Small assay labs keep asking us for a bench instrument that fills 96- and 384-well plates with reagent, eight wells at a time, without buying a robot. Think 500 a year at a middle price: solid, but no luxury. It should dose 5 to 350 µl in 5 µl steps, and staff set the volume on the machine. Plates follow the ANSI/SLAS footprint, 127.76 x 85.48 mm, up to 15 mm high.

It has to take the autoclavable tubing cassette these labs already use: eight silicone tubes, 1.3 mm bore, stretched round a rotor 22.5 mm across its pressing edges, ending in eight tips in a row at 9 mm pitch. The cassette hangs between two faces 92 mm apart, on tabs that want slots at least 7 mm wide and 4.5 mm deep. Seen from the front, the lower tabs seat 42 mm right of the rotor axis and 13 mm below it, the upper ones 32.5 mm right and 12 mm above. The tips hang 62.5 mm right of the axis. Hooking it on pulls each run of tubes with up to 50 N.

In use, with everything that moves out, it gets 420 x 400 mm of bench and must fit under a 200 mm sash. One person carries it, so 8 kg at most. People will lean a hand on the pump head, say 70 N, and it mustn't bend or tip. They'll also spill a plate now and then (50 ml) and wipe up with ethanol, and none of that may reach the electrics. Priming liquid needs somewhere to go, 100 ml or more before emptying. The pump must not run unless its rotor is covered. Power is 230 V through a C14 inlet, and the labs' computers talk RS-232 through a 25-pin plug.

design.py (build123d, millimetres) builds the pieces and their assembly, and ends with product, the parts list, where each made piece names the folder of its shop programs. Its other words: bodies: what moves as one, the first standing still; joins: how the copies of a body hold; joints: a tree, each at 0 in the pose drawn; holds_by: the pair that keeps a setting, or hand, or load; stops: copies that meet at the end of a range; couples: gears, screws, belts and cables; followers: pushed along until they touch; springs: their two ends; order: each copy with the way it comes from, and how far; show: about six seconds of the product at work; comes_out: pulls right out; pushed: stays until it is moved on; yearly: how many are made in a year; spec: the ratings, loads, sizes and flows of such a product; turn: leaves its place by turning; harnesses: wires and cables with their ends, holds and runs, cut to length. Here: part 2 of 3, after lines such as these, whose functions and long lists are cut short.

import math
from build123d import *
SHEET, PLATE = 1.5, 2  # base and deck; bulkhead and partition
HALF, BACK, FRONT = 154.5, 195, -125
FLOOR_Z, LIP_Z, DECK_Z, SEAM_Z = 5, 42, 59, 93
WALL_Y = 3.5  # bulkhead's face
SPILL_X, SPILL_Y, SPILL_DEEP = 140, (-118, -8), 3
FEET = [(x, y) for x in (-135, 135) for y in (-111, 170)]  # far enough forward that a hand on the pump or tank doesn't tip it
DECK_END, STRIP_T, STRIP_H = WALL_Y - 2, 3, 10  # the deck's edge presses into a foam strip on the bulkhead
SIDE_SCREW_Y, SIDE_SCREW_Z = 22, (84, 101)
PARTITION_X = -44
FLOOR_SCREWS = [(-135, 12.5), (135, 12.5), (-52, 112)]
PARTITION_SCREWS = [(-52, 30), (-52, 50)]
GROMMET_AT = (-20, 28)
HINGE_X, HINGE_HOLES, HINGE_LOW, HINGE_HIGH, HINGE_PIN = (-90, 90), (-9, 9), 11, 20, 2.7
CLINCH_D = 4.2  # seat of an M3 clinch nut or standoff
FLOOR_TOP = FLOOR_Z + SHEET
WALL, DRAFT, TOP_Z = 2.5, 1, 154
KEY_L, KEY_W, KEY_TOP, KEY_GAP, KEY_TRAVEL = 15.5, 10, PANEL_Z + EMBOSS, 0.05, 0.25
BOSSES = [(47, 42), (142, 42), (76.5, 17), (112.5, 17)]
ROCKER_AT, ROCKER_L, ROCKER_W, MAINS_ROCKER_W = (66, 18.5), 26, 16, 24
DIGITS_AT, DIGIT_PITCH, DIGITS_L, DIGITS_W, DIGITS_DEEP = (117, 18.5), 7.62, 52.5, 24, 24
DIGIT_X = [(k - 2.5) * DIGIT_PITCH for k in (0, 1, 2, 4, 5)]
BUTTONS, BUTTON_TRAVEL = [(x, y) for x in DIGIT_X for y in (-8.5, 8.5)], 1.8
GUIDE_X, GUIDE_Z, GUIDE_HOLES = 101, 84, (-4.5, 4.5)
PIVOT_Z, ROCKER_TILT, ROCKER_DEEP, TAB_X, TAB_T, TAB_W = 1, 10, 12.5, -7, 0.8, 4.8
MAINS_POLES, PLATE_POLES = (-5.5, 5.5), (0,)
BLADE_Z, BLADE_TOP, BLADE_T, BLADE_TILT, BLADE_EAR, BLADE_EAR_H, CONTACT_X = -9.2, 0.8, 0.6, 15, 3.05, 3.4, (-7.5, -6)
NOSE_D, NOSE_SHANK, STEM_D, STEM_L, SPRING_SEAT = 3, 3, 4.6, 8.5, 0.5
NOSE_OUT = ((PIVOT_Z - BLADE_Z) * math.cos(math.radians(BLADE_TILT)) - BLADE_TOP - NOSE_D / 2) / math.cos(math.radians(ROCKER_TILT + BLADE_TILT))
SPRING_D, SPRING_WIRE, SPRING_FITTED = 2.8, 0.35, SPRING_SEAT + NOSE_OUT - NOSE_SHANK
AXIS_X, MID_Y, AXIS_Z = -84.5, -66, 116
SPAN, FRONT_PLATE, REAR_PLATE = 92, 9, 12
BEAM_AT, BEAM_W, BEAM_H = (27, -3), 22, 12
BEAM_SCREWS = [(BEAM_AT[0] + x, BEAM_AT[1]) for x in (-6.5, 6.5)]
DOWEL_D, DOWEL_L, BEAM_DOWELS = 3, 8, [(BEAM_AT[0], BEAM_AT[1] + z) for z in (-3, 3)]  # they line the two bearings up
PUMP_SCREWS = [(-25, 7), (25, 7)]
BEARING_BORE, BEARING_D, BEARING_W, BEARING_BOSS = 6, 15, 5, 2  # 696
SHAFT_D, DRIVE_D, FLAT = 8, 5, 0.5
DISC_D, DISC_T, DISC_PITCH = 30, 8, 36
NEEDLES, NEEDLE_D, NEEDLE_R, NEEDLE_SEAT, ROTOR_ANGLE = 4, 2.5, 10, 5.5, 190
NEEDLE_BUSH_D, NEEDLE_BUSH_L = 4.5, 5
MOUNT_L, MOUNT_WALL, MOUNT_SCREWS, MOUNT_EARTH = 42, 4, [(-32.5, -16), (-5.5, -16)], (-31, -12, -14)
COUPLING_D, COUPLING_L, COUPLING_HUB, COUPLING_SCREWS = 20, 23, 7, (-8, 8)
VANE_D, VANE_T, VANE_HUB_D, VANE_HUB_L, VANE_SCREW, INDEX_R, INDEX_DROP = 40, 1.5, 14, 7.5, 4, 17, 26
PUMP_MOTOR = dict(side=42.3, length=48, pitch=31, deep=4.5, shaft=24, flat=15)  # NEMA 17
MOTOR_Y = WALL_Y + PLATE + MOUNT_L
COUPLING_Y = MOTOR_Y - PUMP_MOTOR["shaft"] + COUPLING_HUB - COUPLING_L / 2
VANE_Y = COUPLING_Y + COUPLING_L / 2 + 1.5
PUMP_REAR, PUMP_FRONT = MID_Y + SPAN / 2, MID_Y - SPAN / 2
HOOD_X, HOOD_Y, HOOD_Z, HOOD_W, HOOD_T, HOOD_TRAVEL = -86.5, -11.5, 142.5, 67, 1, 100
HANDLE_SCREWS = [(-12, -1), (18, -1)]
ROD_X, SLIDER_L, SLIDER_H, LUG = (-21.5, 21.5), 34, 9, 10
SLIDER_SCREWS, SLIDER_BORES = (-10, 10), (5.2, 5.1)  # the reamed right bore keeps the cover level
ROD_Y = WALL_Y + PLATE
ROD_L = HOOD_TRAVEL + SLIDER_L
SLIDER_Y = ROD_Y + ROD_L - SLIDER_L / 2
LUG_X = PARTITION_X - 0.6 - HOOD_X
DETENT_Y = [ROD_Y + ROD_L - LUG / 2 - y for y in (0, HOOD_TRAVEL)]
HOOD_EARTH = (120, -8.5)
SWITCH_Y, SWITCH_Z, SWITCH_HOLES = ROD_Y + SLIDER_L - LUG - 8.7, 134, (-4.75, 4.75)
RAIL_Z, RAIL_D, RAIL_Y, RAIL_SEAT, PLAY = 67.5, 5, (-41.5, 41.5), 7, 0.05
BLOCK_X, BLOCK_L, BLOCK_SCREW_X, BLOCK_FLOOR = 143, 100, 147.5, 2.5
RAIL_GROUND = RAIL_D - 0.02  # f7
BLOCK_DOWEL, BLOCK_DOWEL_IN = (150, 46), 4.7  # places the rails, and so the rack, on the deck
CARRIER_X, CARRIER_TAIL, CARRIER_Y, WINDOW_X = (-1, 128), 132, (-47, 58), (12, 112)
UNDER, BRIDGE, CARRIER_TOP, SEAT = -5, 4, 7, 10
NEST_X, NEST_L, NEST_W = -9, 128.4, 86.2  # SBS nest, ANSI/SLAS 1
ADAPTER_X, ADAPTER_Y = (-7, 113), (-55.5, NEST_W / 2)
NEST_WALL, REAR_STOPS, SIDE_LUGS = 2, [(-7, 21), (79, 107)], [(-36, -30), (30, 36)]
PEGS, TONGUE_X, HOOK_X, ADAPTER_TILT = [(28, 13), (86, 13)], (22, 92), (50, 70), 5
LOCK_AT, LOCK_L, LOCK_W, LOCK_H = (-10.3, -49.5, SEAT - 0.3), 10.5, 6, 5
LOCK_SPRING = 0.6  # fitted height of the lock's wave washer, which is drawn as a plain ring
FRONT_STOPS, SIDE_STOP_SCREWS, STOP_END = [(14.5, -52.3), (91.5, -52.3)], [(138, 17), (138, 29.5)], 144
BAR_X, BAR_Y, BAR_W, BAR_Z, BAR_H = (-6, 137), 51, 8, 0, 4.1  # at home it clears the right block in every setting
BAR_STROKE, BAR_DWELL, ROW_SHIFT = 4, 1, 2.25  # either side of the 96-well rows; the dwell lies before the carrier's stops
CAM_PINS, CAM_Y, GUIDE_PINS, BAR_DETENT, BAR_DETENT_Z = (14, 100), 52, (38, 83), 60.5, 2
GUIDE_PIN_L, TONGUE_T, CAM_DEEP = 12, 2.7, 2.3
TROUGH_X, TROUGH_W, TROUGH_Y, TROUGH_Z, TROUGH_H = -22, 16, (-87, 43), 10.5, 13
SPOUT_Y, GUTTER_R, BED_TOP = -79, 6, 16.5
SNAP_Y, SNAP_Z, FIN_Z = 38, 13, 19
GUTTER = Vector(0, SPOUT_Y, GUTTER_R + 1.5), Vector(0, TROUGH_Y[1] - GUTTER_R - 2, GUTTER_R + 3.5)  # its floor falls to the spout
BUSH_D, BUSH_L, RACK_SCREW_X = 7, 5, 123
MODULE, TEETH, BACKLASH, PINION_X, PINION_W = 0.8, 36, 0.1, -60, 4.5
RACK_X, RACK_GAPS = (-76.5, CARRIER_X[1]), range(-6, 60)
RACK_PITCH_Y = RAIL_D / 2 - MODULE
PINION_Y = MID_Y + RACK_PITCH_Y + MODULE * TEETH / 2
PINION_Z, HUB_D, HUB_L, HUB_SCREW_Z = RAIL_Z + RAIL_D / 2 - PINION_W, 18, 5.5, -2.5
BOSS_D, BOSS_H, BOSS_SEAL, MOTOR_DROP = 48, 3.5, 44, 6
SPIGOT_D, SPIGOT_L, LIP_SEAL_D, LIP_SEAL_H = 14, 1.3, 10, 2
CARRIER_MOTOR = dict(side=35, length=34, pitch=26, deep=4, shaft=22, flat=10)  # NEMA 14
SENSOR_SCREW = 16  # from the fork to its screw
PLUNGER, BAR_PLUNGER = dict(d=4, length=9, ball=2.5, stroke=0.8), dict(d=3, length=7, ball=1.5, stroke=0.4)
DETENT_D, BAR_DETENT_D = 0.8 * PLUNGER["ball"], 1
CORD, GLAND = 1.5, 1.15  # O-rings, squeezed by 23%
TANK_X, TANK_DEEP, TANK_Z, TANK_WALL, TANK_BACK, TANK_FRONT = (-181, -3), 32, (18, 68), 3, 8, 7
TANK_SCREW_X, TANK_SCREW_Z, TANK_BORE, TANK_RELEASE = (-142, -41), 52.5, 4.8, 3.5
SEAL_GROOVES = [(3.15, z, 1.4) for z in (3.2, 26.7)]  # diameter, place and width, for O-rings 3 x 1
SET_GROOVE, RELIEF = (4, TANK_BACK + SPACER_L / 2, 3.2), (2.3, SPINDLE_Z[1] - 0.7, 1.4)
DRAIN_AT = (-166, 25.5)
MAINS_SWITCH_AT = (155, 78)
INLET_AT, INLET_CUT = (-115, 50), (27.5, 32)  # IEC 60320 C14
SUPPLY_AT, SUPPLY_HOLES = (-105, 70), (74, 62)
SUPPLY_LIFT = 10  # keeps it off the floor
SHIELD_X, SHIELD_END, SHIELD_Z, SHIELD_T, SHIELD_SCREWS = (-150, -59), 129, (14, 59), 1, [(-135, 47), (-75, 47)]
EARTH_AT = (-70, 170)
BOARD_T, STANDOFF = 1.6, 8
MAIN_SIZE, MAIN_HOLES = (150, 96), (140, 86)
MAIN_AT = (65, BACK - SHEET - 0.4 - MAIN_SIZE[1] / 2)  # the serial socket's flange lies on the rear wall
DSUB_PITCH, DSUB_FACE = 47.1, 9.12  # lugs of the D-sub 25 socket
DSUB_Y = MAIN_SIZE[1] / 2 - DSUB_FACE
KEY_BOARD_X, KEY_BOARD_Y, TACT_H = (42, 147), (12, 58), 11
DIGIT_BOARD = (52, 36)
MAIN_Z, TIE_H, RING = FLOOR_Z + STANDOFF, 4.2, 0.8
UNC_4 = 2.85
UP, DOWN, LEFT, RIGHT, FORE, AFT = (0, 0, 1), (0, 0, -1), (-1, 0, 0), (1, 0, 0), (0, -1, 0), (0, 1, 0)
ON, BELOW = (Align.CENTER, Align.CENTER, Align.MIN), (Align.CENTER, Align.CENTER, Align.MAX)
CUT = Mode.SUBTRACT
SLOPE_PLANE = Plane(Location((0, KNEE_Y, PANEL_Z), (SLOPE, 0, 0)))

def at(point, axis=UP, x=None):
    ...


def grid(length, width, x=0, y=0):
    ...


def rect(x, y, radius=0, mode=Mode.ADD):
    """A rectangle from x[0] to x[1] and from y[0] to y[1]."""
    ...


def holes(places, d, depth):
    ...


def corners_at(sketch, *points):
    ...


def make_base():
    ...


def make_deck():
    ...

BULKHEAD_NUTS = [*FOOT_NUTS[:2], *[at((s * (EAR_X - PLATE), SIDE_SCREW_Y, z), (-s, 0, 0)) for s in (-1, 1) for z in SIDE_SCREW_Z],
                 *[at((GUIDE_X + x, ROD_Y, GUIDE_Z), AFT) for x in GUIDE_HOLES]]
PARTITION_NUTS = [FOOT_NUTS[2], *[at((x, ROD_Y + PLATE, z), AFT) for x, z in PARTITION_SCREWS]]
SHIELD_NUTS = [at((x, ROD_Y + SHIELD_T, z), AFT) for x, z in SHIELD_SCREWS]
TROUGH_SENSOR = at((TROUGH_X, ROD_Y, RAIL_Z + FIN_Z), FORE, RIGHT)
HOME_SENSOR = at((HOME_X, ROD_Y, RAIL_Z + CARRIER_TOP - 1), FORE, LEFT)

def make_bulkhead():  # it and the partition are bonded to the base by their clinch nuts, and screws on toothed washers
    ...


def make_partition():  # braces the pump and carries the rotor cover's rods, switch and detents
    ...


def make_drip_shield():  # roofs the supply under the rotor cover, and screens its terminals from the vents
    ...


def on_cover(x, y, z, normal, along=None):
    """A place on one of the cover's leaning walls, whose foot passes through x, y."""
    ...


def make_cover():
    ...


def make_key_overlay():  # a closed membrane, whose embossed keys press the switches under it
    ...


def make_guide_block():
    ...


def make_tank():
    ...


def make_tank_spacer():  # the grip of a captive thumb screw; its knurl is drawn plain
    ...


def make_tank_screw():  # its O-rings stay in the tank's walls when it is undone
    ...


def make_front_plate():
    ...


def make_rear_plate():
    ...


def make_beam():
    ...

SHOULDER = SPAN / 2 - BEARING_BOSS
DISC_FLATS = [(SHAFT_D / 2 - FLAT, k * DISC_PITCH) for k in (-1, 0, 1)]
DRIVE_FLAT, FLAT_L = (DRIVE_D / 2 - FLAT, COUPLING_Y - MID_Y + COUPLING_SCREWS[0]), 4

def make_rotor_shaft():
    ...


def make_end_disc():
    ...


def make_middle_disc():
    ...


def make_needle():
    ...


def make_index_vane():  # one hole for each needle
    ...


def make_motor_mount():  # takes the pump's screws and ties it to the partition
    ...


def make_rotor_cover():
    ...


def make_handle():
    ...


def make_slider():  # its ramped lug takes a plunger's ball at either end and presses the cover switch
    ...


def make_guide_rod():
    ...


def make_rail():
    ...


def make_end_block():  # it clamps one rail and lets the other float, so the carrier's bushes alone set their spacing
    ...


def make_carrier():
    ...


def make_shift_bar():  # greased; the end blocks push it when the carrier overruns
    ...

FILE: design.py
def make_row_slide():  # cam grooves underneath shift it, and the adapter, by half a 384-well pitch either way
    back, nose = ADAPTER_Y[1] + 0.7, (REAR_STOPS[0][1] + 2, REAR_STOPS[1][0] - 2)  # room for the adapter to tilt
    face = back + NEST_WALL + 0.2
    with BuildPart() as slide:
        with BuildSketch(Plane.XY.offset(CARRIER_TOP)) as plan:
            rect(ADAPTER_X, (face, CARRIER_Y[1]))
            rect(nose, (back, BAR_Y))
            fillet(corners_at(plan, *[(x, face) for x in nose]), 1.6)
        extrude(amount=BAR_Z + GUIDE_PIN_L - 0.2 - CARRIER_TOP)
        with BuildSketch(Plane.XY.offset(CARRIER_TOP)) as tongue:  # it reaches under the adapter; its root lies over the shift bar
            rect(TONGUE_X, (PEGS[0][1] - 5, BAR_Y + BAR_W / 2 - ROW_SHIFT - 0.3), 2)
        extrude(amount=-TONGUE_T)
        with BuildSketch(Plane.XY.offset(CARRIER_TOP)):  # relieved, so that the adapter lies on the carrier only
            add(tongue.sketch_local)
            add(plan.sketch_local, mode=CUT)
        extrude(amount=-0.1, mode=CUT)
        with BuildSketch(Plane.XY.offset(CARRIER_TOP + CAM_DEEP)):  # the adapter's tab hooks in here
            rect((HOOK_X[0] - 3, HOOK_X[1] + 3), (back - 3.5, back + 2.8), 1.6)
        extrude(amount=-CAM_DEEP - TONGUE_T, mode=CUT)
        holes([(*PEGS[0], CARRIER_TOP)], 4, TONGUE_T)
        with BuildSketch(Plane.XY.offset(CARRIER_TOP)):  # the left peg and the left screw place it; the right ones have room along x
            with Locations(PEGS[1]):
                SlotOverall(5, 4)
            for x, wide in zip(GUIDE_PINS, (4.1, 4.6)):
                with Locations((x, BAR_Y)):
                    SlotOverall(2 * ROW_SHIFT + 4.4, wide, rotation=90)
        extrude(amount=5, both=True, mode=CUT)
        with BuildSketch(Plane.XY.offset(CARRIER_TOP)):
            with Locations(*[(x, CAM_Y) for x in CAM_PINS]):
                SlotCenterPoint((0, 0), (BAR_STROKE, ROW_SHIFT), 3.1)
                for s in (-1, 1):
                    SlotCenterPoint((s * (BAR_STROKE + 0.6 * BAR_DWELL), s * ROW_SHIFT), (s * BAR_STROKE, s * ROW_SHIFT), 3.1)
        extrude(amount=CAM_DEEP, mode=CUT)
    return slide.part


def make_adapter():  # SBS nest for plates up to 15 high; it is hooked in at the rear, lowered with its two pegs into the row slide and locked at the front
    left, right, back = NEST_X, NEST_X + NEST_L, ADAPTER_Y[1]
    with BuildPart() as adapter:
        with BuildSketch(Plane.XY.offset(CARRIER_TOP)):
            rect(ADAPTER_X, ADAPTER_Y)
            for y in SIDE_LUGS:
                rect((left, right), y)
        extrude(amount=SEAT - CARRIER_TOP)
        with BuildSketch(Plane.XY.offset(SEAT)):
            rect((left, ADAPTER_X[0] + 11.5), ADAPTER_Y)
            rect((ADAPTER_X[1] - 11.5, right), ADAPTER_Y)
        extrude(amount=-0.5, mode=CUT)
        for top, walls in ((SEAT + 3.5, [(x, y) for x in ((left - NEST_WALL, left), (right, right + NEST_WALL)) for y in SIDE_LUGS]),
                           (SEAT + 7.5, [(x, (back, back + NEST_WALL)) for x in REAR_STOPS])):
            with BuildSketch(Plane.XY.offset(CARRIER_TOP)):
                for x, y in walls:
                    rect(x, y)
            extrude(amount=top - CARRIER_TOP)
            inner = lambda e: min(abs(e.center().X - left), abs(e.center().X - right), abs(e.center().Y - back)) < 0.01
            chamfer(adapter.edges().group_by(Axis.Z)[-1].filter_by(inner), 1)  # lead-ins
        with BuildSketch(Plane.XY.offset(CARRIER_TOP)) as lip:  # lip to lift it by, and the pegs
            rect(ADAPTER_X, (ADAPTER_Y[0], ADAPTER_Y[0] + 5.8))
            chamfer(corners_at(lip, (ADAPTER_X[0], 0)), 3)
            with Locations(*PEGS):
                Circle(1.95)
        extrude(amount=-2.5)
        with BuildSketch(Plane.XY.offset(CARRIER_TOP)):  # tab under the row slide
            rect(HOOK_X, (back, back + 2.5))
        extrude(amount=CAM_DEEP - 0.4)
        holes([(x, y, SEAT) for x, y in FRONT_STOPS], 3, 6)
    return adapter.part


def make_adapter_lock():  # a turn button over the adapter's front left corner; a wave washer keeps it set
    with BuildPart() as lock:
        with BuildSketch():
            SlotCenterPoint((LOCK_L / 2, 0), (0, 0), LOCK_W)
            Circle(1.6, mode=CUT)
        extrude(amount=LOCK_H)
    return lock.part


def make_front_stop():
    reach = -NEST_W / 2 - FRONT_STOPS[0][1]
    with BuildPart() as stop:
        with BuildSketch():
            rect((-6.5, 6.5), (-3.2, reach))
        extrude(amount=3.5)
        chamfer(stop.edges().group_by(Axis.Z)[-1].sort_by(Axis.Y)[-1], 1)
        with BuildSketch(Plane.XY.offset(1.2)):
            SlotCenterPoint((0, -3), (0, 0.8), 7)
        extrude(amount=3, mode=CUT)
        with BuildSketch():
            SlotCenterPoint((0, -3), (0, 0.8), 3.4)
        extrude(amount=3, mode=CUT)
    return stop.part


def make_side_stop():  # slides in to take up a short plate's play
    face = NEST_X + NEST_L
    with BuildPart() as stop:
        with BuildSketch():
            rect((face, STOP_END), (-11, 12))
        extrude(amount=6)
        chamfer(stop.edges().group_by(Axis.Z)[-1].sort_by(Axis.X)[0], 1)
        with BuildSketch():
            rect((131, STOP_END), (12, 33.5))
            with Locations(*SIDE_STOP_SCREWS):
                SlotOverall(6, 3.4, mode=CUT)
        extrude(amount=2)
    return stop.part


def make_trough():
    rear, r, (low, high) = TROUGH_Y[1], GUTTER_R, GUTTER
    with BuildPart() as trough:
        with BuildSketch():
            rect((-TROUGH_W / 2, TROUGH_W / 2), TROUGH_Y, 2.2)
        extrude(amount=TROUGH_H)
        with BuildSketch(Plane.XY.offset(TROUGH_H)) as vane:  # its thin tip breaks the trough sensor's beam
            rect((-3, 3), (rear, rear + 23))
            rect((-5.7, 5.7), (rear - 1, rear))
            fillet(corners_at(vane, (-3, rear), (3, rear)), 2.6)
        extrude(amount=FIN_Z - 1 - TROUGH_Z - TROUGH_H)
        with BuildSketch(Plane.XY.offset(FIN_Z + 1 - TROUGH_Z)):
            rect((-3, 3), (rear + 15, rear + 23))
        extrude(amount=TROUGH_H, mode=CUT)
        with Locations((0, SPOUT_Y, 0)):
            Cylinder(4, 12.5, align=BELOW)
        with BuildSketch(Plane.YZ):
            SlotCenterPoint(((low + high).Y / 2, (low + high).Z / 2), (high.Y, high.Z), 2 * r)
            split(bisect_by=Plane((low.Y, low.Z, 0), z_dir=(low.Z - high.Z, high.Y - low.Y, 0)), keep=Keep.BOTTOM)
        revolve(axis=Axis(low, high - low), mode=CUT)
        with BuildSketch(Plane(low, x_dir=RIGHT, z_dir=(0, low.Z - high.Z, high.Y - low.Y))):
            SlotCenterPoint((0, (high - low).length / 2), (0, 0), 2 * r)
        extrude(amount=TROUGH_H, dir=UP, mode=CUT)
        holes([(0, SPOUT_Y, r)], 5, 20)
        holes([at((-TROUGH_W / 2, SNAP_Y, SNAP_Z - TROUGH_Z), LEFT)], DETENT_D, 1)
    return trough.part


def make_rack():
    flank, pitch = math.tan(math.radians(20)), math.pi * MODULE
    half = pitch / 4 + BACKLASH / 2
    with BuildPart() as rack:
        with BuildSketch(Plane.YZ.offset(RACK_X[0])):
            Circle(RAIL_D / 2)
        extrude(amount=RACK_X[1] - RACK_X[0])
        with BuildSketch():
            with Locations(*[(PINION_X + k * pitch, RACK_PITCH_Y) for k in RACK_GAPS]):
                Polygon(*[(s * (half + y * flank), y) for s, y in ((-1, -1.25 * MODULE), (1, -1.25 * MODULE), (1, 1), (-1, 1))], align=None)
        extrude(amount=RAIL_D, both=True, mode=CUT)
        with Locations((RACK_SCREW_X, 0, RAIL_D / 2 - FLAT)):  # keeps the teeth toward the pinion
            Box(FLAT_L, RAIL_D, 1, align=ON, mode=CUT)
    return rack.part


def make_pinion():
    pitch_r, angle = MODULE * TEETH / 2, math.radians(20)
    root, tip, base = pitch_r - 1.25 * MODULE, pitch_r + MODULE, pitch_r * math.cos(angle)

    def flank(r):  # a point of the involute
        roll = math.acos(min(1, base / r))
        a = (math.pi * MODULE / 2 - BACKLASH) / (2 * pitch_r) + math.tan(angle) - angle - math.tan(roll) + roll
        return Vector(r * math.cos(a), r * math.sin(a))

    with BuildPart() as pinion:
        with BuildSketch() as tooth:
            with BuildLine():
                ThreePointArc(flank(base), flank(pitch_r), flank(tip))
                Polyline((root - 1, 0), flank(root - 1), flank(base))
                Line(flank(tip), (flank(tip).X, 0))
                mirror(about=Plane.XZ)
            make_face()
        with BuildSketch():
            Circle(root)
            with PolarLocations(0, TEETH):
                add(tooth.sketch)
        extrude(amount=PINION_W)
        Cylinder(HUB_D / 2, HUB_L, align=BELOW)
        Hole(DRIVE_D / 2)
        holes([at((HUB_D / 2, 0, HUB_SCREW_Z), RIGHT)], 3, HUB_D / 2)
    return pinion.part


def make_pinion_boss():  # its O-ring and lip seal keep spills off the motor; its spigot places it in the deck, and its cheek backs the rack
    with BuildPart() as boss:
        Cylinder(BOSS_D / 2, BOSS_H, align=ON)
        with BuildSketch():
            Circle(BOSS_D / 2)
            rect((-10, 10), (-BOSS_D, MID_Y - RAIL_D / 2 - 0.2 - PINION_Y), mode=Mode.INTERSECT)
        extrude(amount=RAIL_Z + 2 - DECK_Z + SPILL_DEEP)
        Cylinder(SPIGOT_D / 2, SPIGOT_L, align=BELOW)
        holes([(0, 0, BOSS_H)], 6, BOSS_H + SPIGOT_L)
        holes([(0, 0, BOSS_H)], LIP_SEAL_D, LIP_SEAL_H)
        with BuildSketch():
            Circle(BOSS_D / 2)
            Circle(BOSS_SEAL / 2, mode=CUT)
        extrude(amount=GLAND, mode=CUT)
        with Locations(*[(x, y, BOSS_H) for x, y in grid(*[CARRIER_MOTOR["pitch"]] * 2)]):
            CounterSinkHole(1.7, 3.4, counter_sink_angle=90, depth=BOSS_H)
    return boss.part


# ---------------------------------------------------------------- boards

def make_main_board():
    with BuildPart() as board:
        with BuildSketch():
            RectangleRounded(*MAIN_SIZE, 2)
            with Locations(*grid(*MAIN_HOLES), (-DSUB_PITCH / 2, DSUB_Y), (DSUB_PITCH / 2, DSUB_Y)):
                Circle(1.6, mode=CUT)
        extrude(amount=BOARD_T)
    return board.part


def make_key_board():
    with BuildPart() as board:
        with BuildSketch():
            rect(KEY_BOARD_X, KEY_BOARD_Y, 2)
            with Locations(*BOSSES):
                Circle(1.6, mode=CUT)
        extrude(amount=BOARD_T)
    return board.part


def make_digit_board():
    with BuildPart() as board:
        with BuildSketch():
            RectangleRounded(*DIGIT_BOARD, 2)
        extrude(amount=BOARD_T)
    return board.part


# ---------------------------------------------------------------- bought parts

def make_screw(d, length, head, high, socket=0):
    """A pan head with a cross recess, or a cap head with a socket."""
    with BuildPart() as screw:
        Cylinder(head / 2, high, align=ON)
        fillet(screw.edges().group_by(Axis.Z)[-1], 0.1 * d if socket else 0.55 * high)
        Cylinder(d / 2, length, align=BELOW)
        with BuildSketch(Plane.XY.offset(high)):
            if socket:
                RegularPolygon(socket / 2, 6, major_radius=False)
            else:
                Rectangle(d, d / 4)
                Rectangle(d / 4, d)
        extrude(amount=-high / 2, mode=CUT)
    return screw.part


def make_countersunk_screw():
    with BuildPart() as screw:
        Cone(1.5, 3.36, 1.86, align=BELOW)
        Cylinder(1.5, 14, align=BELOW)
        with BuildSketch():
            RegularPolygon(1, 6, major_radius=False)
        extrude(amount=-1.2, mode=CUT)
    return screw.part


def make_set_screw(length):
    with BuildPart() as screw:
        Cylinder(1.5, length, align=BELOW)
        with BuildSketch():
            RegularPolygon(0.75, 6, major_radius=False)
        extrude(amount=-1.5, mode=CUT)
    return screw.part


def make_shoulder_screw():
    with BuildPart() as screw:
        with Locations((0, 0, GUIDE_PIN_L)):
            add(make_screw(3.98, GUIDE_PIN_L, 7, 3, 2))
        Cylinder(1.1, 1, align=BELOW)
        with Locations((0, 0, -1)):
            Cylinder(1.5, 4, align=BELOW)
    return screw.part


def make_round(*steps, bore=0):
    """A plain turned part: steps of (diameter, from, to) along z."""
    with BuildPart() as part:
        for d, start, end in steps:
            with Locations((0, 0, start)):
                Cylinder(d / 2, end - start, align=ON)
        if bore:
            Hole(bore / 2)
    return part.part


def make_hexagon(across, high, thread):
    with BuildPart() as nut:
        with BuildSketch():
            RegularPolygon(across / 2, 6, major_radius=False)
            Circle(thread / 2, mode=CUT)
        extrude(amount=high)
    return nut.part


def make_dowel(length):
    with BuildPart() as dowel:
        Cylinder(DOWEL_D / 2, length, align=ON)
        chamfer(dowel.edges().filter_by(GeomType.CIRCLE), 0.3)
    return dowel.part


def make_jack_post():
    with BuildPart() as post:
        add(make_hexagon(4.75, 4.7, UNC_4))
        add(make_round((UNC_4, -5.5, 0.7)))
    return post.part


def make_drain_coupling():  # shut until a waste hose is plugged in
    with BuildPart() as body:
        add(make_hexagon(13, 5, 8))
        add(make_round((8, -TANK_BACK, 5), (12, 5, 18)))
        holes([(0, 0, 18)], 8, 11)
        holes([at((0, 0, -TANK_BACK), DOWN)], 5, TANK_BACK)
    return body.part


def make_coupling():  # Oldham: its disc slides on the hubs' crossed tenons and takes 1 mm of offset
    with BuildPart() as coupling:
        Cylinder(COUPLING_D / 2 - 0.25, COUPLING_L)
        ends = [at((0, 0, s * COUPLING_L / 2), (0, 0, s)) for s in (-1, 1)]
        with Locations(*ends):
            Cylinder(COUPLING_D / 2, COUPLING_HUB, align=BELOW)
        holes(ends, DRIVE_D, COUPLING_HUB + 0.5)
        holes([at((COUPLING_D / 2, 0, z), RIGHT) for z in COUPLING_SCREWS], 3, COUPLING_D / 2)
    return coupling.part


def make_lip_seal():
    with BuildPart() as seal:
        add(make_round((LIP_SEAL_D, -LIP_SEAL_H, 0), bore=DRIVE_D - 0.2))
        holes([(0, 0, -0.5)], DRIVE_D + 2, LIP_SEAL_H)
    return seal.part


def make_plunger(d, length, ball, stroke):
    with BuildPart() as body:
        Cylinder(d / 2, length, align=BELOW)
        holes([(0, 0, 0)], ball + 0.05, 0.6 * length)
        with Locations((0, 0, -length)):
            Box(d, 0.15 * d, 0.6, align=ON, mode=CUT)
    return body.part


def make_ball(d, length, ball, stroke):
    """A plunger's ball, fully out."""
    with BuildPart() as sphere:
        with Locations((0, 0, stroke - ball / 2)):
            Sphere(ball / 2)
    return sphere.part


def make_bush():
    with BuildPart() as bush:
        Cylinder(BUSH_D / 2, BUSH_L, align=ON)
        chamfer(bush.edges().filter_by(GeomType.CIRCLE), 0.6, 0.6 * math.tan(math.radians(20)), reference=bush.faces().filter_by(GeomType.CYLINDER)[0])
        Hole(RAIL_D / 2)
        chamfer(bush.edges().filter_by(GeomType.CIRCLE).group_by(SortBy.RADIUS)[0], 0.2)
        with Locations((0, -BUSH_D / 2, 0)):
            Box(0.1 + 0.008 * BUSH_D, BUSH_D, 3 * BUSH_L, mode=CUT)  # the joint
    return bush.part


def make_o_ring(bore, cord):
    with BuildPart() as ring:
        Torus((bore + cord) / 2, cord / 2)
    return ring.part


def make_motor(side, length, pitch, deep, shaft, flat):
    with BuildPart() as motor:
        Box(side, side, length, align=BELOW)
        chamfer(motor.edges().filter_by(Axis.Z), 4)
        Cylinder(11, 2, align=ON)
        holes([(0, 0, 2)], DRIVE_D + 0.05, length - 2)
        holes([(x, y, 0) for x, y in grid(pitch, pitch)], 3, deep)
    return motor.part


def make_motor_shaft(side, length, pitch, deep, shaft, flat):
    with BuildPart() as spindle:
        with Locations((0, 0, shaft)):
            Cylinder(DRIVE_D / 2 - 0.01, shaft + length - 4.1, align=BELOW)
        with Locations((DRIVE_D / 2 - FLAT + 1, 0, shaft)):
            Box(2, DRIVE_D, flat, align=BELOW, mode=CUT)
    return spindle.part


def make_slot_sensor():
    with BuildPart() as sensor:
        Box(6.4, 12, 11.5, align=ON)
        with Locations((0, 0, 3.5)):
            Box(6.4, 4, 8, align=ON, mode=CUT)
        with BuildSketch():
            rect((-5, SENSOR_SCREW + 4), (-6, 6), 1.5)
        extrude(amount=-3)
        holes([(SENSOR_SCREW, 0, 0)], 3.3, 3)
    return sensor.part


def make_microswitch():
    with BuildPart() as case:
        with BuildSketch():
            rect((-9.9, 9.9), (-2.9, 7.3), 0.4)
            with Locations(*[(x, 0) for x in SWITCH_HOLES]):
                Circle(1.175, mode=CUT)
        extrude(amount=6.4)
        with Locations((-8.6, 7.6, 3.2)):
            Cylinder(0.65, 3.8, mode=CUT)
        with Locations(*[(x, -6.1, 3.2) for x in (-8, 0.8, 8)]):
            Box(0.5, 6.4, 3.2)
    return case.part


def make_microswitch_lever():
    with BuildPart() as lever:
        with Locations(Location((-8.6, 7.6, 3.2), (0, 0, 12.5))):
            Cylinder(0.6, 3.6)
            with Locations((8, 0, 0)):
                Box(16, 0.3, 3.6)
    return lever.part


def snap_barbs(half, panel):
    """Sketches two barbs that spring out behind a panel."""
    for s in (-1, 1):
        Polygon(*[(s * (half - 0.3), -panel - 0.05), (s * (half + 0.5), -panel - 0.05), (s * (half - 0.3), -panel - 5)][::s], align=None)


def make_rocker_housing(wide, panel, poles):
    floor = 1 - ROCKER_DEEP - BLADE_Z
    with BuildPart() as housing:
        Box(ROCKER_L, wide, 2, align=ON)
        chamfer(housing.edges().group_by(Axis.Z)[-1], 0.5)
        Box(ROCKER_L - 2.3, wide - 2.3, ROCKER_DEEP, align=BELOW)
        with BuildSketch(Plane.YZ):
            snap_barbs(wide / 2 - 1, panel)
        extrude(amount=4, both=True)
        with Locations((0, 0, 2)):
            Box(ROCKER_L - 7, wide - 5.7, 7, align=BELOW, mode=CUT)
        with BuildSketch(*[Plane((0, y, BLADE_Z), RIGHT, FORE) for y in poles]):  # a chamber for each pole; its terminals are one with the housing
            rect((CONTACT_X[0] - 1.5, BLADE_EAR + 2), (floor, -BLADE_Z))
            SlotCenterPoint((0, floor), (0, 0), TAB_T, mode=CUT)  # the middle terminal's round edge is the fulcrum
            for tilt, x in ((BLADE_TILT, CONTACT_X), (-BLADE_TILT, (BLADE_EAR - 1, BLADE_EAR + BLADE_T))):  # the outer terminal's contact, and the open blade's rest
                with Locations(Rot(0, 0, tilt)):
                    rect(x, (floor, BLADE_TOP - BLADE_T), mode=CUT)
        extrude(amount=TAB_W / 2 + 0.1, both=True, mode=CUT)
        with Locations(at((0, 0, PIVOT_Z), AFT)):
            Cylinder(0.65, wide - 4, mode=CUT)
        with Locations(*[(x, y, -ROCKER_DEEP) for x in (0, TAB_X) for y in poles]):
            Box(TAB_T, TAB_W, 7.5, align=BELOW)
    return housing.part


def make_rocker(wide, poles):
    r = ROCKER_L / 2 - 3.8
    with BuildPart() as rocker:
        with BuildSketch(Plane.XZ):
            Circle(r)
            Polygon((0, 1.5), (-r, 3.2), (-r, -2), (r, -2), (r, 3.2), align=None, mode=Mode.INTERSECT)
        extrude(amount=wide / 2 - 3, both=True)
        Cylinder(0.6, wide - 4.1, rotation=(90, 0, 0))
        with Locations(*[(0, y) for y in poles]):  # stems, bored for spring and plunger
            Cylinder(STEM_D / 2, STEM_L, align=BELOW)
        holes([at((0, y, -STEM_L), DOWN) for y in poles], NOSE_D + 0.1, STEM_L + SPRING_SEAT)
    return rocker.part


def make_rocker_plunger():
    with BuildPart() as plunger:
        Sphere(NOSE_D / 2, arc_size2=0, align=BELOW)
        Cylinder(NOSE_D / 2, NOSE_SHANK, align=ON)
    return plunger.part


def make_contact_blade():  # its groove rocks on the middle terminal
    with BuildPart() as blade:
        with BuildSketch(Plane.XZ):
            rect((CONTACT_X[0], BLADE_EAR + BLADE_T), (BLADE_TOP - BLADE_T, BLADE_TOP))
            Circle(TAB_T / 2 + 0.02, mode=CUT)
        extrude(amount=TAB_W / 2, both=True)
        with BuildSketch(Plane.XZ):  # by these ears the rocker's stem forces it over, should the contact stick
            rect((BLADE_EAR, BLADE_EAR + BLADE_T), (BLADE_TOP, BLADE_EAR_H))
            mirror(about=Plane.YZ)
        extrude(amount=1, both=True)
    return blade.part


def make_pushwheels():
    with BuildPart() as bank:
        Box(DIGITS_L, DIGITS_W, 2.5, align=ON)
        Box(DIGITS_L - 2.3, DIGITS_W - 2.3, DIGITS_DEEP, align=BELOW)
        with BuildSketch(Plane.XZ):
            snap_barbs(DIGITS_L / 2 - 1, WALL)
        extrude(amount=4, both=True)
        with BuildSketch(Plane.XY.offset(2.5)):  # seams between the units
            with GridLocations(DIGIT_PITCH, 1, 7, 1):
                Rectangle(0.2, DIGITS_W)
        extrude(amount=-0.3, mode=CUT)
        with Locations(*[(x, 0, 2.5) for x in DIGIT_X]):  # digit windows
            Box(4.5, 7, 1, align=BELOW, mode=CUT)
        with Locations(*[(x, y, 2.5) for x, y in BUTTONS]):
            Box(4.1, 3.1, 5 + BUTTON_TRAVEL, align=BELOW, mode=CUT)
    return bank.part


def make_pushwheel_button():
    with BuildPart() as button:
        with Locations((0, 0, 1.2)):
            Box(4, 3, 7.4)
        fillet(button.edges().group_by(Axis.Z)[-1], 0.5)
    return button.part


def make_tact_switch():
    with BuildPart() as body:
        Box(6, 6, 3.5, align=ON)
        with GridLocations(7.5, 4.5, 2, 2):
            Box(1.5, 0.7, 0.3, align=ON)
        holes([(0, 0, 3.5)], 3.6, 2 + KEY_TRAVEL)
    return body.part


def make_hole_plug():
    with BuildPart() as plug:
        with BuildSketch(Plane.XZ):
            with BuildLine():
                Polyline((0, 2.6), (0, 0), (3.9, 0), (3.9, -7), (4.6, -7), (5.4, -WALL - 0.1), (4.95, -WALL - 0.1), (4.95, 0), (6.75, 0), (6.75, 1))
                TangentArc((0, 2.6), (6.75, 1), tangent=(1, 0))
            make_face()
        revolve(axis=Axis.Z)
        for turn in (0, 90):
            with Locations(Location((0, 0, -0.5), (0, 0, turn))):
                Box(12, 1.5, 7, align=BELOW, mode=CUT)
    return plug.part


def make_hinge_leaf(upper):
    """Lies on z = 0 with the pin along x; the upper leaf carries the pin."""
    way, hole = (1, HINGE_HIGH) if upper else (-1, HINGE_LOW)
    with BuildPart() as leaf:
        with BuildSketch():
            rect((-15, 15), (way * 3, way * (hole + 8)))
            for x in ([(-7.3, 7.3)] if upper else [(-15, -7.5), (7.5, 15)]):
                rect(x, (0, way * 3))
            with Locations(*[(x, way * hole) for x in HINGE_HOLES]):
                Circle(1.7, mode=CUT)
        extrude(amount=1.5)
        with Locations(*[at((x, 0, HINGE_PIN), RIGHT) for x in ([0] if upper else [-11.25, 11.25])]):
            Cylinder(2.6, 14.6 if upper else 7.5)
        with Locations(at((0, 0, HINGE_PIN), RIGHT)):
            Cylinder(1.2 if upper else 1.3, 30, mode=Mode.ADD if upper else CUT)
    return leaf.part

def make_inlet():
    with BuildPart() as inlet:
        with BuildSketch():
            RectangleRounded(31, 36, 2)
        extrude(amount=3)
        with BuildSketch():
            RectangleRounded(INLET_CUT[0] - 0.4, INLET_CUT[1] - 0.4, 2.3)
        extrude(amount=-24)
        with BuildSketch(Plane.XZ):
            snap_barbs(INLET_CUT[0] / 2, SHEET)
        extrude(amount=4, both=True)
        with BuildSketch(Plane.XY.offset(3)):
            Polygon((-12.3, -3.3), (12.3, -3.3), (12.3, 8.3), (7.3, 13.3), (-7.3, 13.3), (-12.3, 8.3), align=None)
        extrude(amount=-16.5, mode=CUT)
        with Locations((-7, 3, -32), (7, 3, -32), (0, 7, -32)):
            Box(0.8, 6.3, 8, align=ON)
            Box(0.8, 4, 33, align=ON)
            with Locations((0, 0, 18)):
                Box(2, 4, 15.5, align=ON)
        with BuildSketch(Plane.XY.offset(3)):  # fuse drawer
            rect((-12, 12), (-14.2, -6.2))
            rect((-11.5, 11.5), (-13.7, -6.7), mode=CUT)
        extrude(amount=-1.5, mode=CUT)
    return inlet.part


def make_serial_socket():  # D-sub 25; it stands on the board and faces +y
    with BuildPart() as socket:
        with BuildSketch():
            rect((-26.5, 26.5), (-3.2, DSUB_FACE + 0.4))
        extrude(amount=12.5)
        with BuildSketch(Plane.XZ.offset(-DSUB_FACE - 6.6)) as shell:
            with Locations((0, 6.3)):
                Trapezoid(39, 7.9, 80, rotation=180)
            fillet(shell.vertices(), 2)
        extrude(amount=6.2)
        holes([at((2.77 * k / 2, DSUB_FACE + 6.6, 6.3 + (-1) ** k * 1.42), AFT) for k in range(-12, 13)], 1.1, 5)
        holes([at((s * DSUB_PITCH / 2, DSUB_FACE + 0.4, 6.3), AFT) for s in (-1, 1)], UNC_4, 5)
    return socket.part


def make_tie_mount():
    with BuildPart() as mount:
        with BuildSketch():
            RectangleRounded(19, 19, 2)
        extrude(amount=1.2)
        Box(8, 7, TIE_H, align=ON)
        with Locations((0, 0, 1.2)):
            Box(4, 7, 1.8, align=ON, mode=CUT)
    return mount.part


TERMINALS = [4.75 - 9.5 * k for k in range(5)]  # L, N, earth, minus, plus


def make_supply():
    with BuildPart() as supply:
        Box(99, 82, 4, align=ON)
        with Locations((-8.5, 0, 0)):
            Box(82, 82, 30, align=ON)
        with Locations((-8.5, 0, 30)), GridLocations(12, 12, 6, 6):
            Cylinder(2.5, 2, mode=CUT)
        with Locations((40, TERMINALS[2], 0)):
            Box(15, 49, 17, align=ON)
            with GridLocations(1, 9.5, 1, 6):
                Box(15, 1.5, 25, align=ON)
        with Locations(*[(41, y, 17) for y in TERMINALS]):
            Cylinder(3.3, 2.5, align=ON)
        holes([at((x, y, 0), DOWN) for x, y in grid(*SUPPLY_HOLES)], 3, 3.2)
    return supply.part


# ---------------------------------------------------------------- assembly

PUMP = Location((AXIS_X, 0, AXIS_Z))
ROTOR = at((AXIS_X, MID_Y, AXIS_Z), AFT, (-math.sin(math.radians(ROTOR_ANGLE)), 0, math.cos(math.radians(ROTOR_ANGLE))))
COUPLING = ROTOR * Location((0, 0, COUPLING_Y - MID_Y), (0, 0, 180))
VANE = COUPLING * Pos(0, 0, VANE_Y - COUPLING_Y)
NEEDLE_PLACES = [ROTOR * Rot(0, 0, (k + 0.5) * 360 / NEEDLES) * Pos(NEEDLE_R, 0, 0) for k in range(NEEDLES)]
HOOD = Location((HOOD_X, 0, HOOD_Z))
RAILS = Location((0, MID_Y, RAIL_Z))
LOCK = RAILS * Pos(LOCK_AT)
TANK_SCREWS = [at((x, FRONT, TANK_SCREW_Z), FORE, UP) for x in TANK_SCREW_X]
SLOPED = Location(SLOPE_PLANE)
DIGITS = SLOPED * Pos(*DIGITS_AT)
PLATE_ROCKER = SLOPED * Pos(*ROCKER_AT) * Rot(0, 0, 90)
MAINS_SWITCH = at((-HALF, *MAINS_SWITCH_AT), LEFT, AFT)
TIPPED = Location((0, 0, PIVOT_Z), (0, -ROCKER_TILT, 0))  # a rocker in its housing; the contacts are open
NOSE, BLADE = TIPPED * Pos(0, 0, -NOSE_OUT), Location((0, 0, BLADE_Z), (0, BLADE_TILT, 0))
SPRING = NOSE * Pos(0, 0, NOSE_SHANK)
POLE_PLACES = {"Mains": [MAINS_SWITCH * Pos(0, y) for y in MAINS_POLES], "Plate": [PLATE_ROCKER * Pos(0, y) for y in PLATE_POLES]}
COVER_SWITCH = at((PARTITION_X, SWITCH_Y, SWITCH_Z), LEFT, UP)
INDEX_SENSOR = at((AXIS_X, VANE_Y, AXIS_Z - INDEX_DROP), UP, RIGHT)
SUPPLY = Location((*SUPPLY_AT, FLOOR_TOP + SUPPLY_LIFT), (0, 0, 90))
INLET = at((INLET_AT[0], BACK, INLET_AT[1]), AFT, LEFT)
DRIVE = Location((PINION_X, PINION_Y, DECK_Z - SPILL_DEEP))
CARRIER_FLANGE = DRIVE * Pos(0, 0, -SHEET - MOTOR_DROP)
MOUNT = PUMP * Pos(0, MOTOR_Y, 0)
# The faces under the ring terminals: the inlet's earth goes on first, under a nut of its own, and the supply's lies on that nut
EARTHS = [Pos(*EARTH_AT, FLOOR_TOP + 0.5), HOOD * at((-HOOD_W / 2, *HOOD_EARTH), LEFT), MOUNT * at(MOUNT_EARTH, LEFT),
          Pos(*EARTH_AT, FLOOR_TOP + 0.5 + RING + 0.5 + 3.2)]
PLUNGERS = [RAILS * at((TROUGH_X - TROUGH_W / 2 - 0.1, SNAP_Y, SNAP_Z), RIGHT), *[at((HOOD_X + LUG_X + 0.1, y, HOOD_Z), LEFT) for y in DETENT_Y],
            RAILS * at((BAR_DETENT, BAR_Y + BAR_W / 2 + 0.1, BAR_DETENT_Z), FORE)]
BALLS_IN = [0.2, 0.2, 0, 0.06]  # how far each ball is pressed in
TIES = [at((-35, 160, FLOOR_TOP), UP, RIGHT), at((-20, 70, FLOOR_TOP), UP, AFT), at((30, 60, FLOOR_TOP), UP, AFT),
        at((PARTITION_X, 122, 85), LEFT, AFT), at((PARTITION_X, 55, 71), LEFT, DOWN), at((PARTITION_X + PLATE, 40, 85), RIGHT, DOWN),
        at((15, 125, TOP_Z - WALL), DOWN, AFT), on_cover(30, BACK, 112, AFT, RIGHT) * Location((0, 0, -WALL), (180, 0, 0)),
        at((122, BACK - SHEET, 72), FORE, RIGHT), at((120, 55, FLOOR_TOP), UP, AFT)]  # the wires run along their x

if __name__ == "__main__":
    pan_4, pan_5, pan_6, pan_8 = (make_screw(3, length, 5.6, 2.4) for length in (4, 5, 6, 8))
    cap_10, cap_16, cap_35 = (make_screw(4, length, 7, 4, 3) for length in (10, 16, 35))
    short_set, clinch = make_set_screw(4), make_round((CLINCH_D, -0.9, 0), (6.3, 0, 1.5), bore=3)
    ring_tops = [place * Pos(0, 0, RING) for place in EARTHS]
    ball_places = [place * Pos(0, 0, -z) for place, z in zip(PLUNGERS, BALLS_IN)]
    motor_holes = grid(*[CARRIER_MOTOR["pitch"]] * 2)
    bearing_places = [ROTOR * Pos(0, 0, z) for z in (SHOULDER, -SPAN / 2 - BEARING_W)]
    end_block, sensor, tact, button = make_end_block(), make_slot_sensor(), make_tact_switch(), make_pushwheel_button()
    side_places = [at((s * HALF, SIDE_SCREW_Y, SIDE_SCREW_Z[0]), (s, 0, 0)) for s in (-1, 1)]
    hinge_places = [at((x + dx, BACK, SEAM_Z - HINGE_LOW), AFT) for x in HINGE_X for dx in HINGE_HOLES]
    needle_bush = make_round((NEEDLE_BUSH_D + 0.04, -NEEDLE_BUSH_L / 2, NEEDLE_BUSH_L / 2), bore=NEEDLE_D + 0.04)
    rocker_plunger, contact_blade = make_rocker_plunger(), make_contact_blade()
    rocker_spring = make_round((SPRING_D, 0, SPRING_FITTED), bore=SPRING_D - 2 * SPRING_WIRE)
    bush_pitch = DISC_PITCH - DISC_T / 2 + NEEDLE_SEAT - NEEDLE_BUSH_L / 2
    assembly = Compound(children=[
        Location() * make_base(),  # Base-1
        Location() * make_deck(),  # Deck-1
        Location() * make_bulkhead(),  # Bulkhead-1
        Location() * make_partition(),  # Partition-1
        Location() * make_drip_shield(),  # Drip shield-1
        Pos(0, WALL_Y - STRIP_T / 2, DECK_Z) * Box(2 * HALF, STRIP_T, STRIP_H),  # Deck seal-1
        *[Pos(x, y, FLOOR_Z) * make_round((15, -FLOOR_Z, 0)) for x, y in FEET],  # Foot
        *[at((s * BLOCK_SCREW_X, MID_Y, DECK_Z - 2 * SHEET), DOWN) * clinch for s in (-1, 1)],  # Clinch nut
        *[place * Location((0, 0, -SHEET), (180, 0, 0)) * clinch for place in hinge_places + TANK_SCREWS],  # Clinch nut
        *[place * clinch for place in BULKHEAD_NUTS + PARTITION_NUTS + SHIELD_NUTS],  # Clinch nut
        *[Pos(x, y, FLOOR_Z) * make_round((CLINCH_D, 0, STANDOFF), bore=3) for x, y in grid(*MAIN_HOLES, *MAIN_AT)],  # Standoff
        *[place * Pos(0, 0, -t) * make_round((4, 0, 12)) for place, t in zip(EARTHS, (SHEET + 0.5, HOOD_T))],  # Earth stud
        *[place * make_round((8, 0, 0.5), bore=4.3) for place in [*ring_tops, Pos(*EARTH_AT, FLOOR_TOP)]],  # Lock washer
        *[place * Pos(0, 0, 0.5) * make_hexagon(7, 3.2, 4) for place in ring_tops[:2] + ring_tops[3:]],  # Earth nut
        ring_tops[2] * Pos(0, 0, 0.5) * cap_10,  # Earth screw-1
        at((GROMMET_AT[0], WALL_Y, GROMMET_AT[1]), AFT) * make_round((24, -2, 0), (20, 0, PLATE), (24, PLATE, PLATE + 2), bore=15),  # Grommet-1
        *[at((x, y, FLOOR_Z), DOWN) * make_round((6, 0, 0.4), bore=3.2) for x, y in FLOOR_SCREWS],  # Bonding washer
        *[at((x, y, FLOOR_Z - 0.4), DOWN) * pan_6 for x, y in FLOOR_SCREWS],  # Frame screw
        *[place * pan_6 for place in side_places],  # Frame screw
        *[at((x, WALL_Y, z), FORE) * pan_6 for x, z in PARTITION_SCREWS],  # Partition screw
        *[at((x, WALL_Y, z), FORE) * pan_6 for x, z in SHIELD_SCREWS],  # Shield screw
        Pos(GUIDE_X, WALL_Y, GUIDE_Z) * make_guide_block(),  # Guide block-1
        *[at((GUIDE_X + x, -2, GUIDE_Z), FORE) * make_screw(3, 10, 5.5, 3, 2.5) for x in GUIDE_HOLES],  # Guide block screw
        Pos(0, FRONT, 0) * make_tank(),  # Tank-1
        *[place * Pos(0, 0, SET_GROOVE[1]) * make_tank_spacer() for place in TANK_SCREWS],  # Tank spacer
        *[place * Pos(0, 0, z) * make_o_ring(3, 1) for place in TANK_SCREWS for _, z, _ in SEAL_GROOVES],  # Tank seal
        *[place * make_tank_screw() for place in TANK_SCREWS],  # Tank screw
        *[place * at((SET_GROOVE[0] / 2 + 3, 0, SET_GROOVE[1]), RIGHT) * make_set_screw(3) for place in TANK_SCREWS],  # Grip screw
        at((DRAIN_AT[0], FRONT, DRAIN_AT[1]), AFT, RIGHT) * make_drain_coupling(),  # Drain coupling-1

        CARRIER_FLANGE * make_motor(**CARRIER_MOTOR),  # Carrier motor-1
        CARRIER_FLANGE * make_motor_shaft(**CARRIER_MOTOR),  # Carrier motor shaft-1
        *[CARRIER_FLANGE * Pos(x, y) * make_round((6, 0, MOTOR_DROP), bore=3.2) for x, y in motor_holes],  # Motor spacer
        DRIVE * Pos(0, 0, GLAND / 2) * make_o_ring(BOSS_SEAL, CORD),  # Boss seal-1
        DRIVE * make_pinion_boss(),  # Pinion boss-1
        DRIVE * Pos(0, 0, BOSS_H) * make_lip_seal(),  # Shaft seal-1
        *[DRIVE * Pos(x, y, BOSS_H - 0.04) * make_countersunk_screw() for x, y in motor_holes],  # Boss screw
        Pos(PINION_X, PINION_Y, PINION_Z) * make_pinion(),  # Pinion-1
        at((PINION_X + DRIVE_D / 2 - FLAT + 6, PINION_Y, PINION_Z + HUB_SCREW_Z), RIGHT) * make_set_screw(6),  # Pinion screw-1
        *[RAILS * Pos(0, y, 0) * make_rail() for y in RAIL_Y],  # Rail
        *[RAILS * Rot(0, 0, turn) * Pos(BLOCK_X, 0, 0) * end_block for turn in (180, 0)],  # End block
        *[Pos(s * BLOCK_SCREW_X, MID_Y, DECK_Z + BLOCK_FLOOR) * pan_8 for s in (-1, 1)],  # Block screw
        *[RAILS * Rot(0, 0, turn) * at((*BLOCK_DOWEL, DECK_Z - RAIL_Z + BLOCK_DOWEL_IN), DOWN) * make_dowel(6) for turn in (180, 0)],  # Block dowel
        *[RAILS * Rot(0, 0, turn) * at((BLOCK_X + RAIL_SEAT / 2, RAIL_Y[1], -RAIL_GROUND / 2 - 5), DOWN) * make_set_screw(5) for turn in (180, 0)],  # Rail screw
        RAILS * make_carrier(),  # Carrier-1
        *[RAILS * at((x, y, 0), RIGHT, AFT) * make_bush() for x in (CARRIER_X[0], CARRIER_X[1] - BUSH_L) for y in RAIL_Y],  # Bush
        RAILS * make_rack(),  # Rack-1
        RAILS * Pos(RACK_SCREW_X, 0, RAIL_D / 2 - FLAT + 4) * short_set,  # Set screw-1
        RAILS * Pos(0, BAR_Y, BAR_Z) * make_shift_bar(),  # Shift bar-1
        RAILS * make_row_slide(),  # Row slide-1
        *[RAILS * Pos(x, BAR_Y, BAR_Z) * make_shoulder_screw() for x in GUIDE_PINS],  # Shoulder screw
        RAILS * make_adapter(),  # Plate adapter-1
        LOCK * make_adapter_lock(),  # Adapter lock-1
        LOCK * Pos(0, 0, LOCK_H) * make_round((6, 0, LOCK_SPRING), bore=3.2),  # Wave washer-1
        LOCK * Pos(0, 0, LOCK_H + LOCK_SPRING) * make_screw(3, 10, 5.6, 2.4),  # Lock screw-1
        *[RAILS * Pos(x, y, SEAT) * make_front_stop() for x, y in FRONT_STOPS],  # Front stop
        *[RAILS * Pos(x, y, SEAT + 1.2) * pan_5 for x, y in FRONT_STOPS],  # Stop screw
        RAILS * Pos(0, 0, CARRIER_TOP) * make_side_stop(),  # Side stop-1
        *[RAILS * Pos(x, y, CARRIER_TOP + 2) * pan_5 for x, y in SIDE_STOP_SCREWS],  # Stop screw
        RAILS * Pos(TROUGH_X, 0, TROUGH_Z) * make_trough(),  # Priming trough-1
        *[place * make_plunger(**PLUNGER) for place in PLUNGERS[:3]],  # Plunger
        *[place * make_ball(**PLUNGER) for place in ball_places[:3]],  # Plunger ball
        *[at((PARTITION_X + PLATE, y, HOOD_Z), RIGHT) * make_hexagon(7, 2, 4) for y in DETENT_Y],  # Plunger nut
        PLUNGERS[3] * make_plunger(**BAR_PLUNGER),  # Bar plunger-1
        ball_places[3] * make_ball(**BAR_PLUNGER),  # Bar plunger ball-1

        PUMP * Pos(0, PUMP_REAR, 0) * make_rear_plate(),  # Rear plate-1
        PUMP * Pos(0, PUMP_FRONT, 0) * make_front_plate(),  # Front plate-1
        PUMP * Pos(BEAM_AT[0], MID_Y, BEAM_AT[1]) * make_beam(),  # Beam-1
        *[PUMP * at((x, PUMP_REAR + REAR_PLATE - 4.2, z), AFT) * cap_16 for x, z in BEAM_SCREWS],  # Beam screw
        *[PUMP * at((x, PUMP_FRONT - FRONT_PLATE + 4.2, z), FORE) * cap_16 for x, z in BEAM_SCREWS],  # Beam screw
        *[PUMP * at((x, MID_Y + s * (SPAN - DOWEL_L - 1) / 2, z), (0, s, 0)) * make_dowel(DOWEL_L) for s in (1, -1) for x, z in BEAM_DOWELS],  # Beam dowel
        *[PUMP * at((x, PUMP_REAR, z), FORE) * cap_35 for x, z in PUMP_SCREWS],  # Pump screw
        *[place * make_round((BEARING_D, 0, BEARING_W), bore=8.95) for place in bearing_places],  # Bearing outer ring
        *[place * make_round((8.9, 0, BEARING_W), bore=BEARING_BORE) for place in bearing_places],  # Bearing inner ring
        ROTOR * make_rotor_shaft(),  # Rotor shaft-1
        *[ROTOR * Rot(turn, 0, 0) * Pos(0, 0, -DISC_PITCH) * make_end_disc() for turn in (180, 0)],  # End disc
        ROTOR * make_middle_disc(),  # Middle disc-1
        *[place * make_needle() for place in NEEDLE_PLACES],  # Needle
        *[place * Pos(0, 0, k * bush_pitch) * needle_bush for k in (1, 0, -1) for place in NEEDLE_PLACES],  # Needle bush
        *[ROTOR * at((x + 10, 0, z), RIGHT) * make_set_screw(10) for x, z in DISC_FLATS],  # Disc screw
        COUPLING * make_coupling(),  # Coupling-1
        *[COUPLING * at((DRIVE_D / 2 - FLAT + 4, 0, z), RIGHT) * short_set for z in COUPLING_SCREWS],  # Set screw
        VANE * make_index_vane(),  # Index vane-1
        VANE * at((DRIVE_D / 2 - FLAT + 4, 0, VANE_SCREW), RIGHT) * short_set,  # Set screw-4
        MOUNT * make_motor_mount(),  # Motor mount-1
        *[at((PARTITION_X + PLATE, MOTOR_Y + y, AXIS_Z + z), RIGHT) * cap_10 for y, z in MOUNT_SCREWS],  # Mount screw
        MOUNT * at((0, 0, 0), FORE, RIGHT) * make_motor(**PUMP_MOTOR),  # Pump motor-1
        COUPLING * Location((0, 0, MOTOR_Y - COUPLING_Y), (180, 0, 0)) * make_motor_shaft(**PUMP_MOTOR),  # Pump motor shaft-1
        *[MOUNT * at((x, -MOUNT_WALL, z), FORE) * pan_8 for x, z in grid(*[PUMP_MOTOR["pitch"]] * 2)],  # Motor screw
        *[place * sensor for place in (TROUGH_SENSOR, INDEX_SENSOR, HOME_SENSOR)],  # Slot sensor
        TROUGH_SENSOR * Pos(SENSOR_SCREW, 0, PLATE) * pan_8,  # Sensor screw-1
        TROUGH_SENSOR * Pos(SENSOR_SCREW, 0, -3 - 2.4) * make_hexagon(5.5, 2.4, 3),  # Sensor nut-1
        HOME_SENSOR * at((SENSOR_SCREW, 0, -3), DOWN) * pan_5,  # Home sensor screw-1
        INDEX_SENSOR * at((SENSOR_SCREW, 0, -3), DOWN) * pan_6,  # Index screw-1

        HOOD * Pos(0, HOOD_Y, 0) * make_rotor_cover(),  # Rotor cover-1
        HOOD * Pos(0, HOOD_Y, 0) * make_handle(),  # Handle-1
        *[HOOD * at((x, HOOD_Y + HOOD_T, z), AFT) * pan_4 for x, z in HANDLE_SCREWS],  # Handle screw
        HOOD * Pos(0, SLIDER_Y, 0) * make_slider(),  # Slider-1
        *[HOOD * Pos(x, SLIDER_Y, SLIDER_H / 2 + HOOD_T) * pan_8 for x in SLIDER_SCREWS],  # Slider screw
        *[HOOD * at((x, ROD_Y, 0), AFT) * make_guide_rod() for x in ROD_X],  # Guide rod
        *[HOOD * at((x, y, 0), way) * pan_6 for y, way in ((WALL_Y, FORE), (ROD_Y + ROD_L + PLATE, AFT)) for x in ROD_X],  # Rod screw
        COVER_SWITCH * make_microswitch(),  # Cover switch-1
        COVER_SWITCH * make_microswitch_lever(),  # Cover switch lever-1
        *[COVER_SWITCH * Pos(x, 0, 6.4) * make_screw(2, 10, 4, 1.6) for x in SWITCH_HOLES],  # Switch screw

        INLET * make_inlet(),  # Mains inlet-1
        MAINS_SWITCH * make_rocker_housing(MAINS_ROCKER_W, SHEET, MAINS_POLES),  # Mains switch-1
        MAINS_SWITCH * TIPPED * make_rocker(MAINS_ROCKER_W, MAINS_POLES),  # Mains rocker-1
        *[pole * SPRING * rocker_spring for pole in POLE_PLACES["Mains"]],  # Mains rocker spring
        *[pole * NOSE * rocker_plunger for pole in POLE_PLACES["Mains"]],  # Mains rocker plunger
        *[pole * BLADE * contact_blade for pole in POLE_PLACES["Mains"]],  # Mains contact blade
        SUPPLY * make_supply(),  # Power supply-1
        *[SUPPLY * Pos(x, y, -SUPPLY_LIFT) * make_round((6, 0, SUPPLY_LIFT), bore=3.2) for x, y in grid(*SUPPLY_HOLES)],  # Supply spacer
        *[SUPPLY * at((x, y, -SUPPLY_LIFT - SHEET), DOWN) * make_round((7, 0, 0.5), bore=3.2) for x, y in grid(*SUPPLY_HOLES)],  # Supply washer
        *[SUPPLY * at((x, y, -SUPPLY_LIFT - SHEET - 0.5), DOWN) * make_screw(3, 14, 5.6, 2.4) for x, y in grid(*SUPPLY_HOLES)],  # Supply screw
        *[place * make_tie_mount() for place in TIES],  # Tie mount
        Pos(*MAIN_AT, MAIN_Z) * make_main_board(),  # Main board-1
        Pos(MAIN_AT[0], MAIN_AT[1] + DSUB_Y, MAIN_Z + BOARD_T) * make_serial_socket(),  # Serial socket-1
        *[at((MAIN_AT[0] + s * DSUB_PITCH / 2, BACK, MAIN_Z + BOARD_T + 6.3), AFT, UP) * make_jack_post() for s in (-1, 1)],  # Jack post
        *[Pos(x, y, MAIN_Z + BOARD_T) * pan_6 for x, y in grid(*MAIN_HOLES, *MAIN_AT)],  # Board screw

        Location() * make_cover(),  # Cover-1
        Location() * make_key_overlay(),  # Key overlay-1
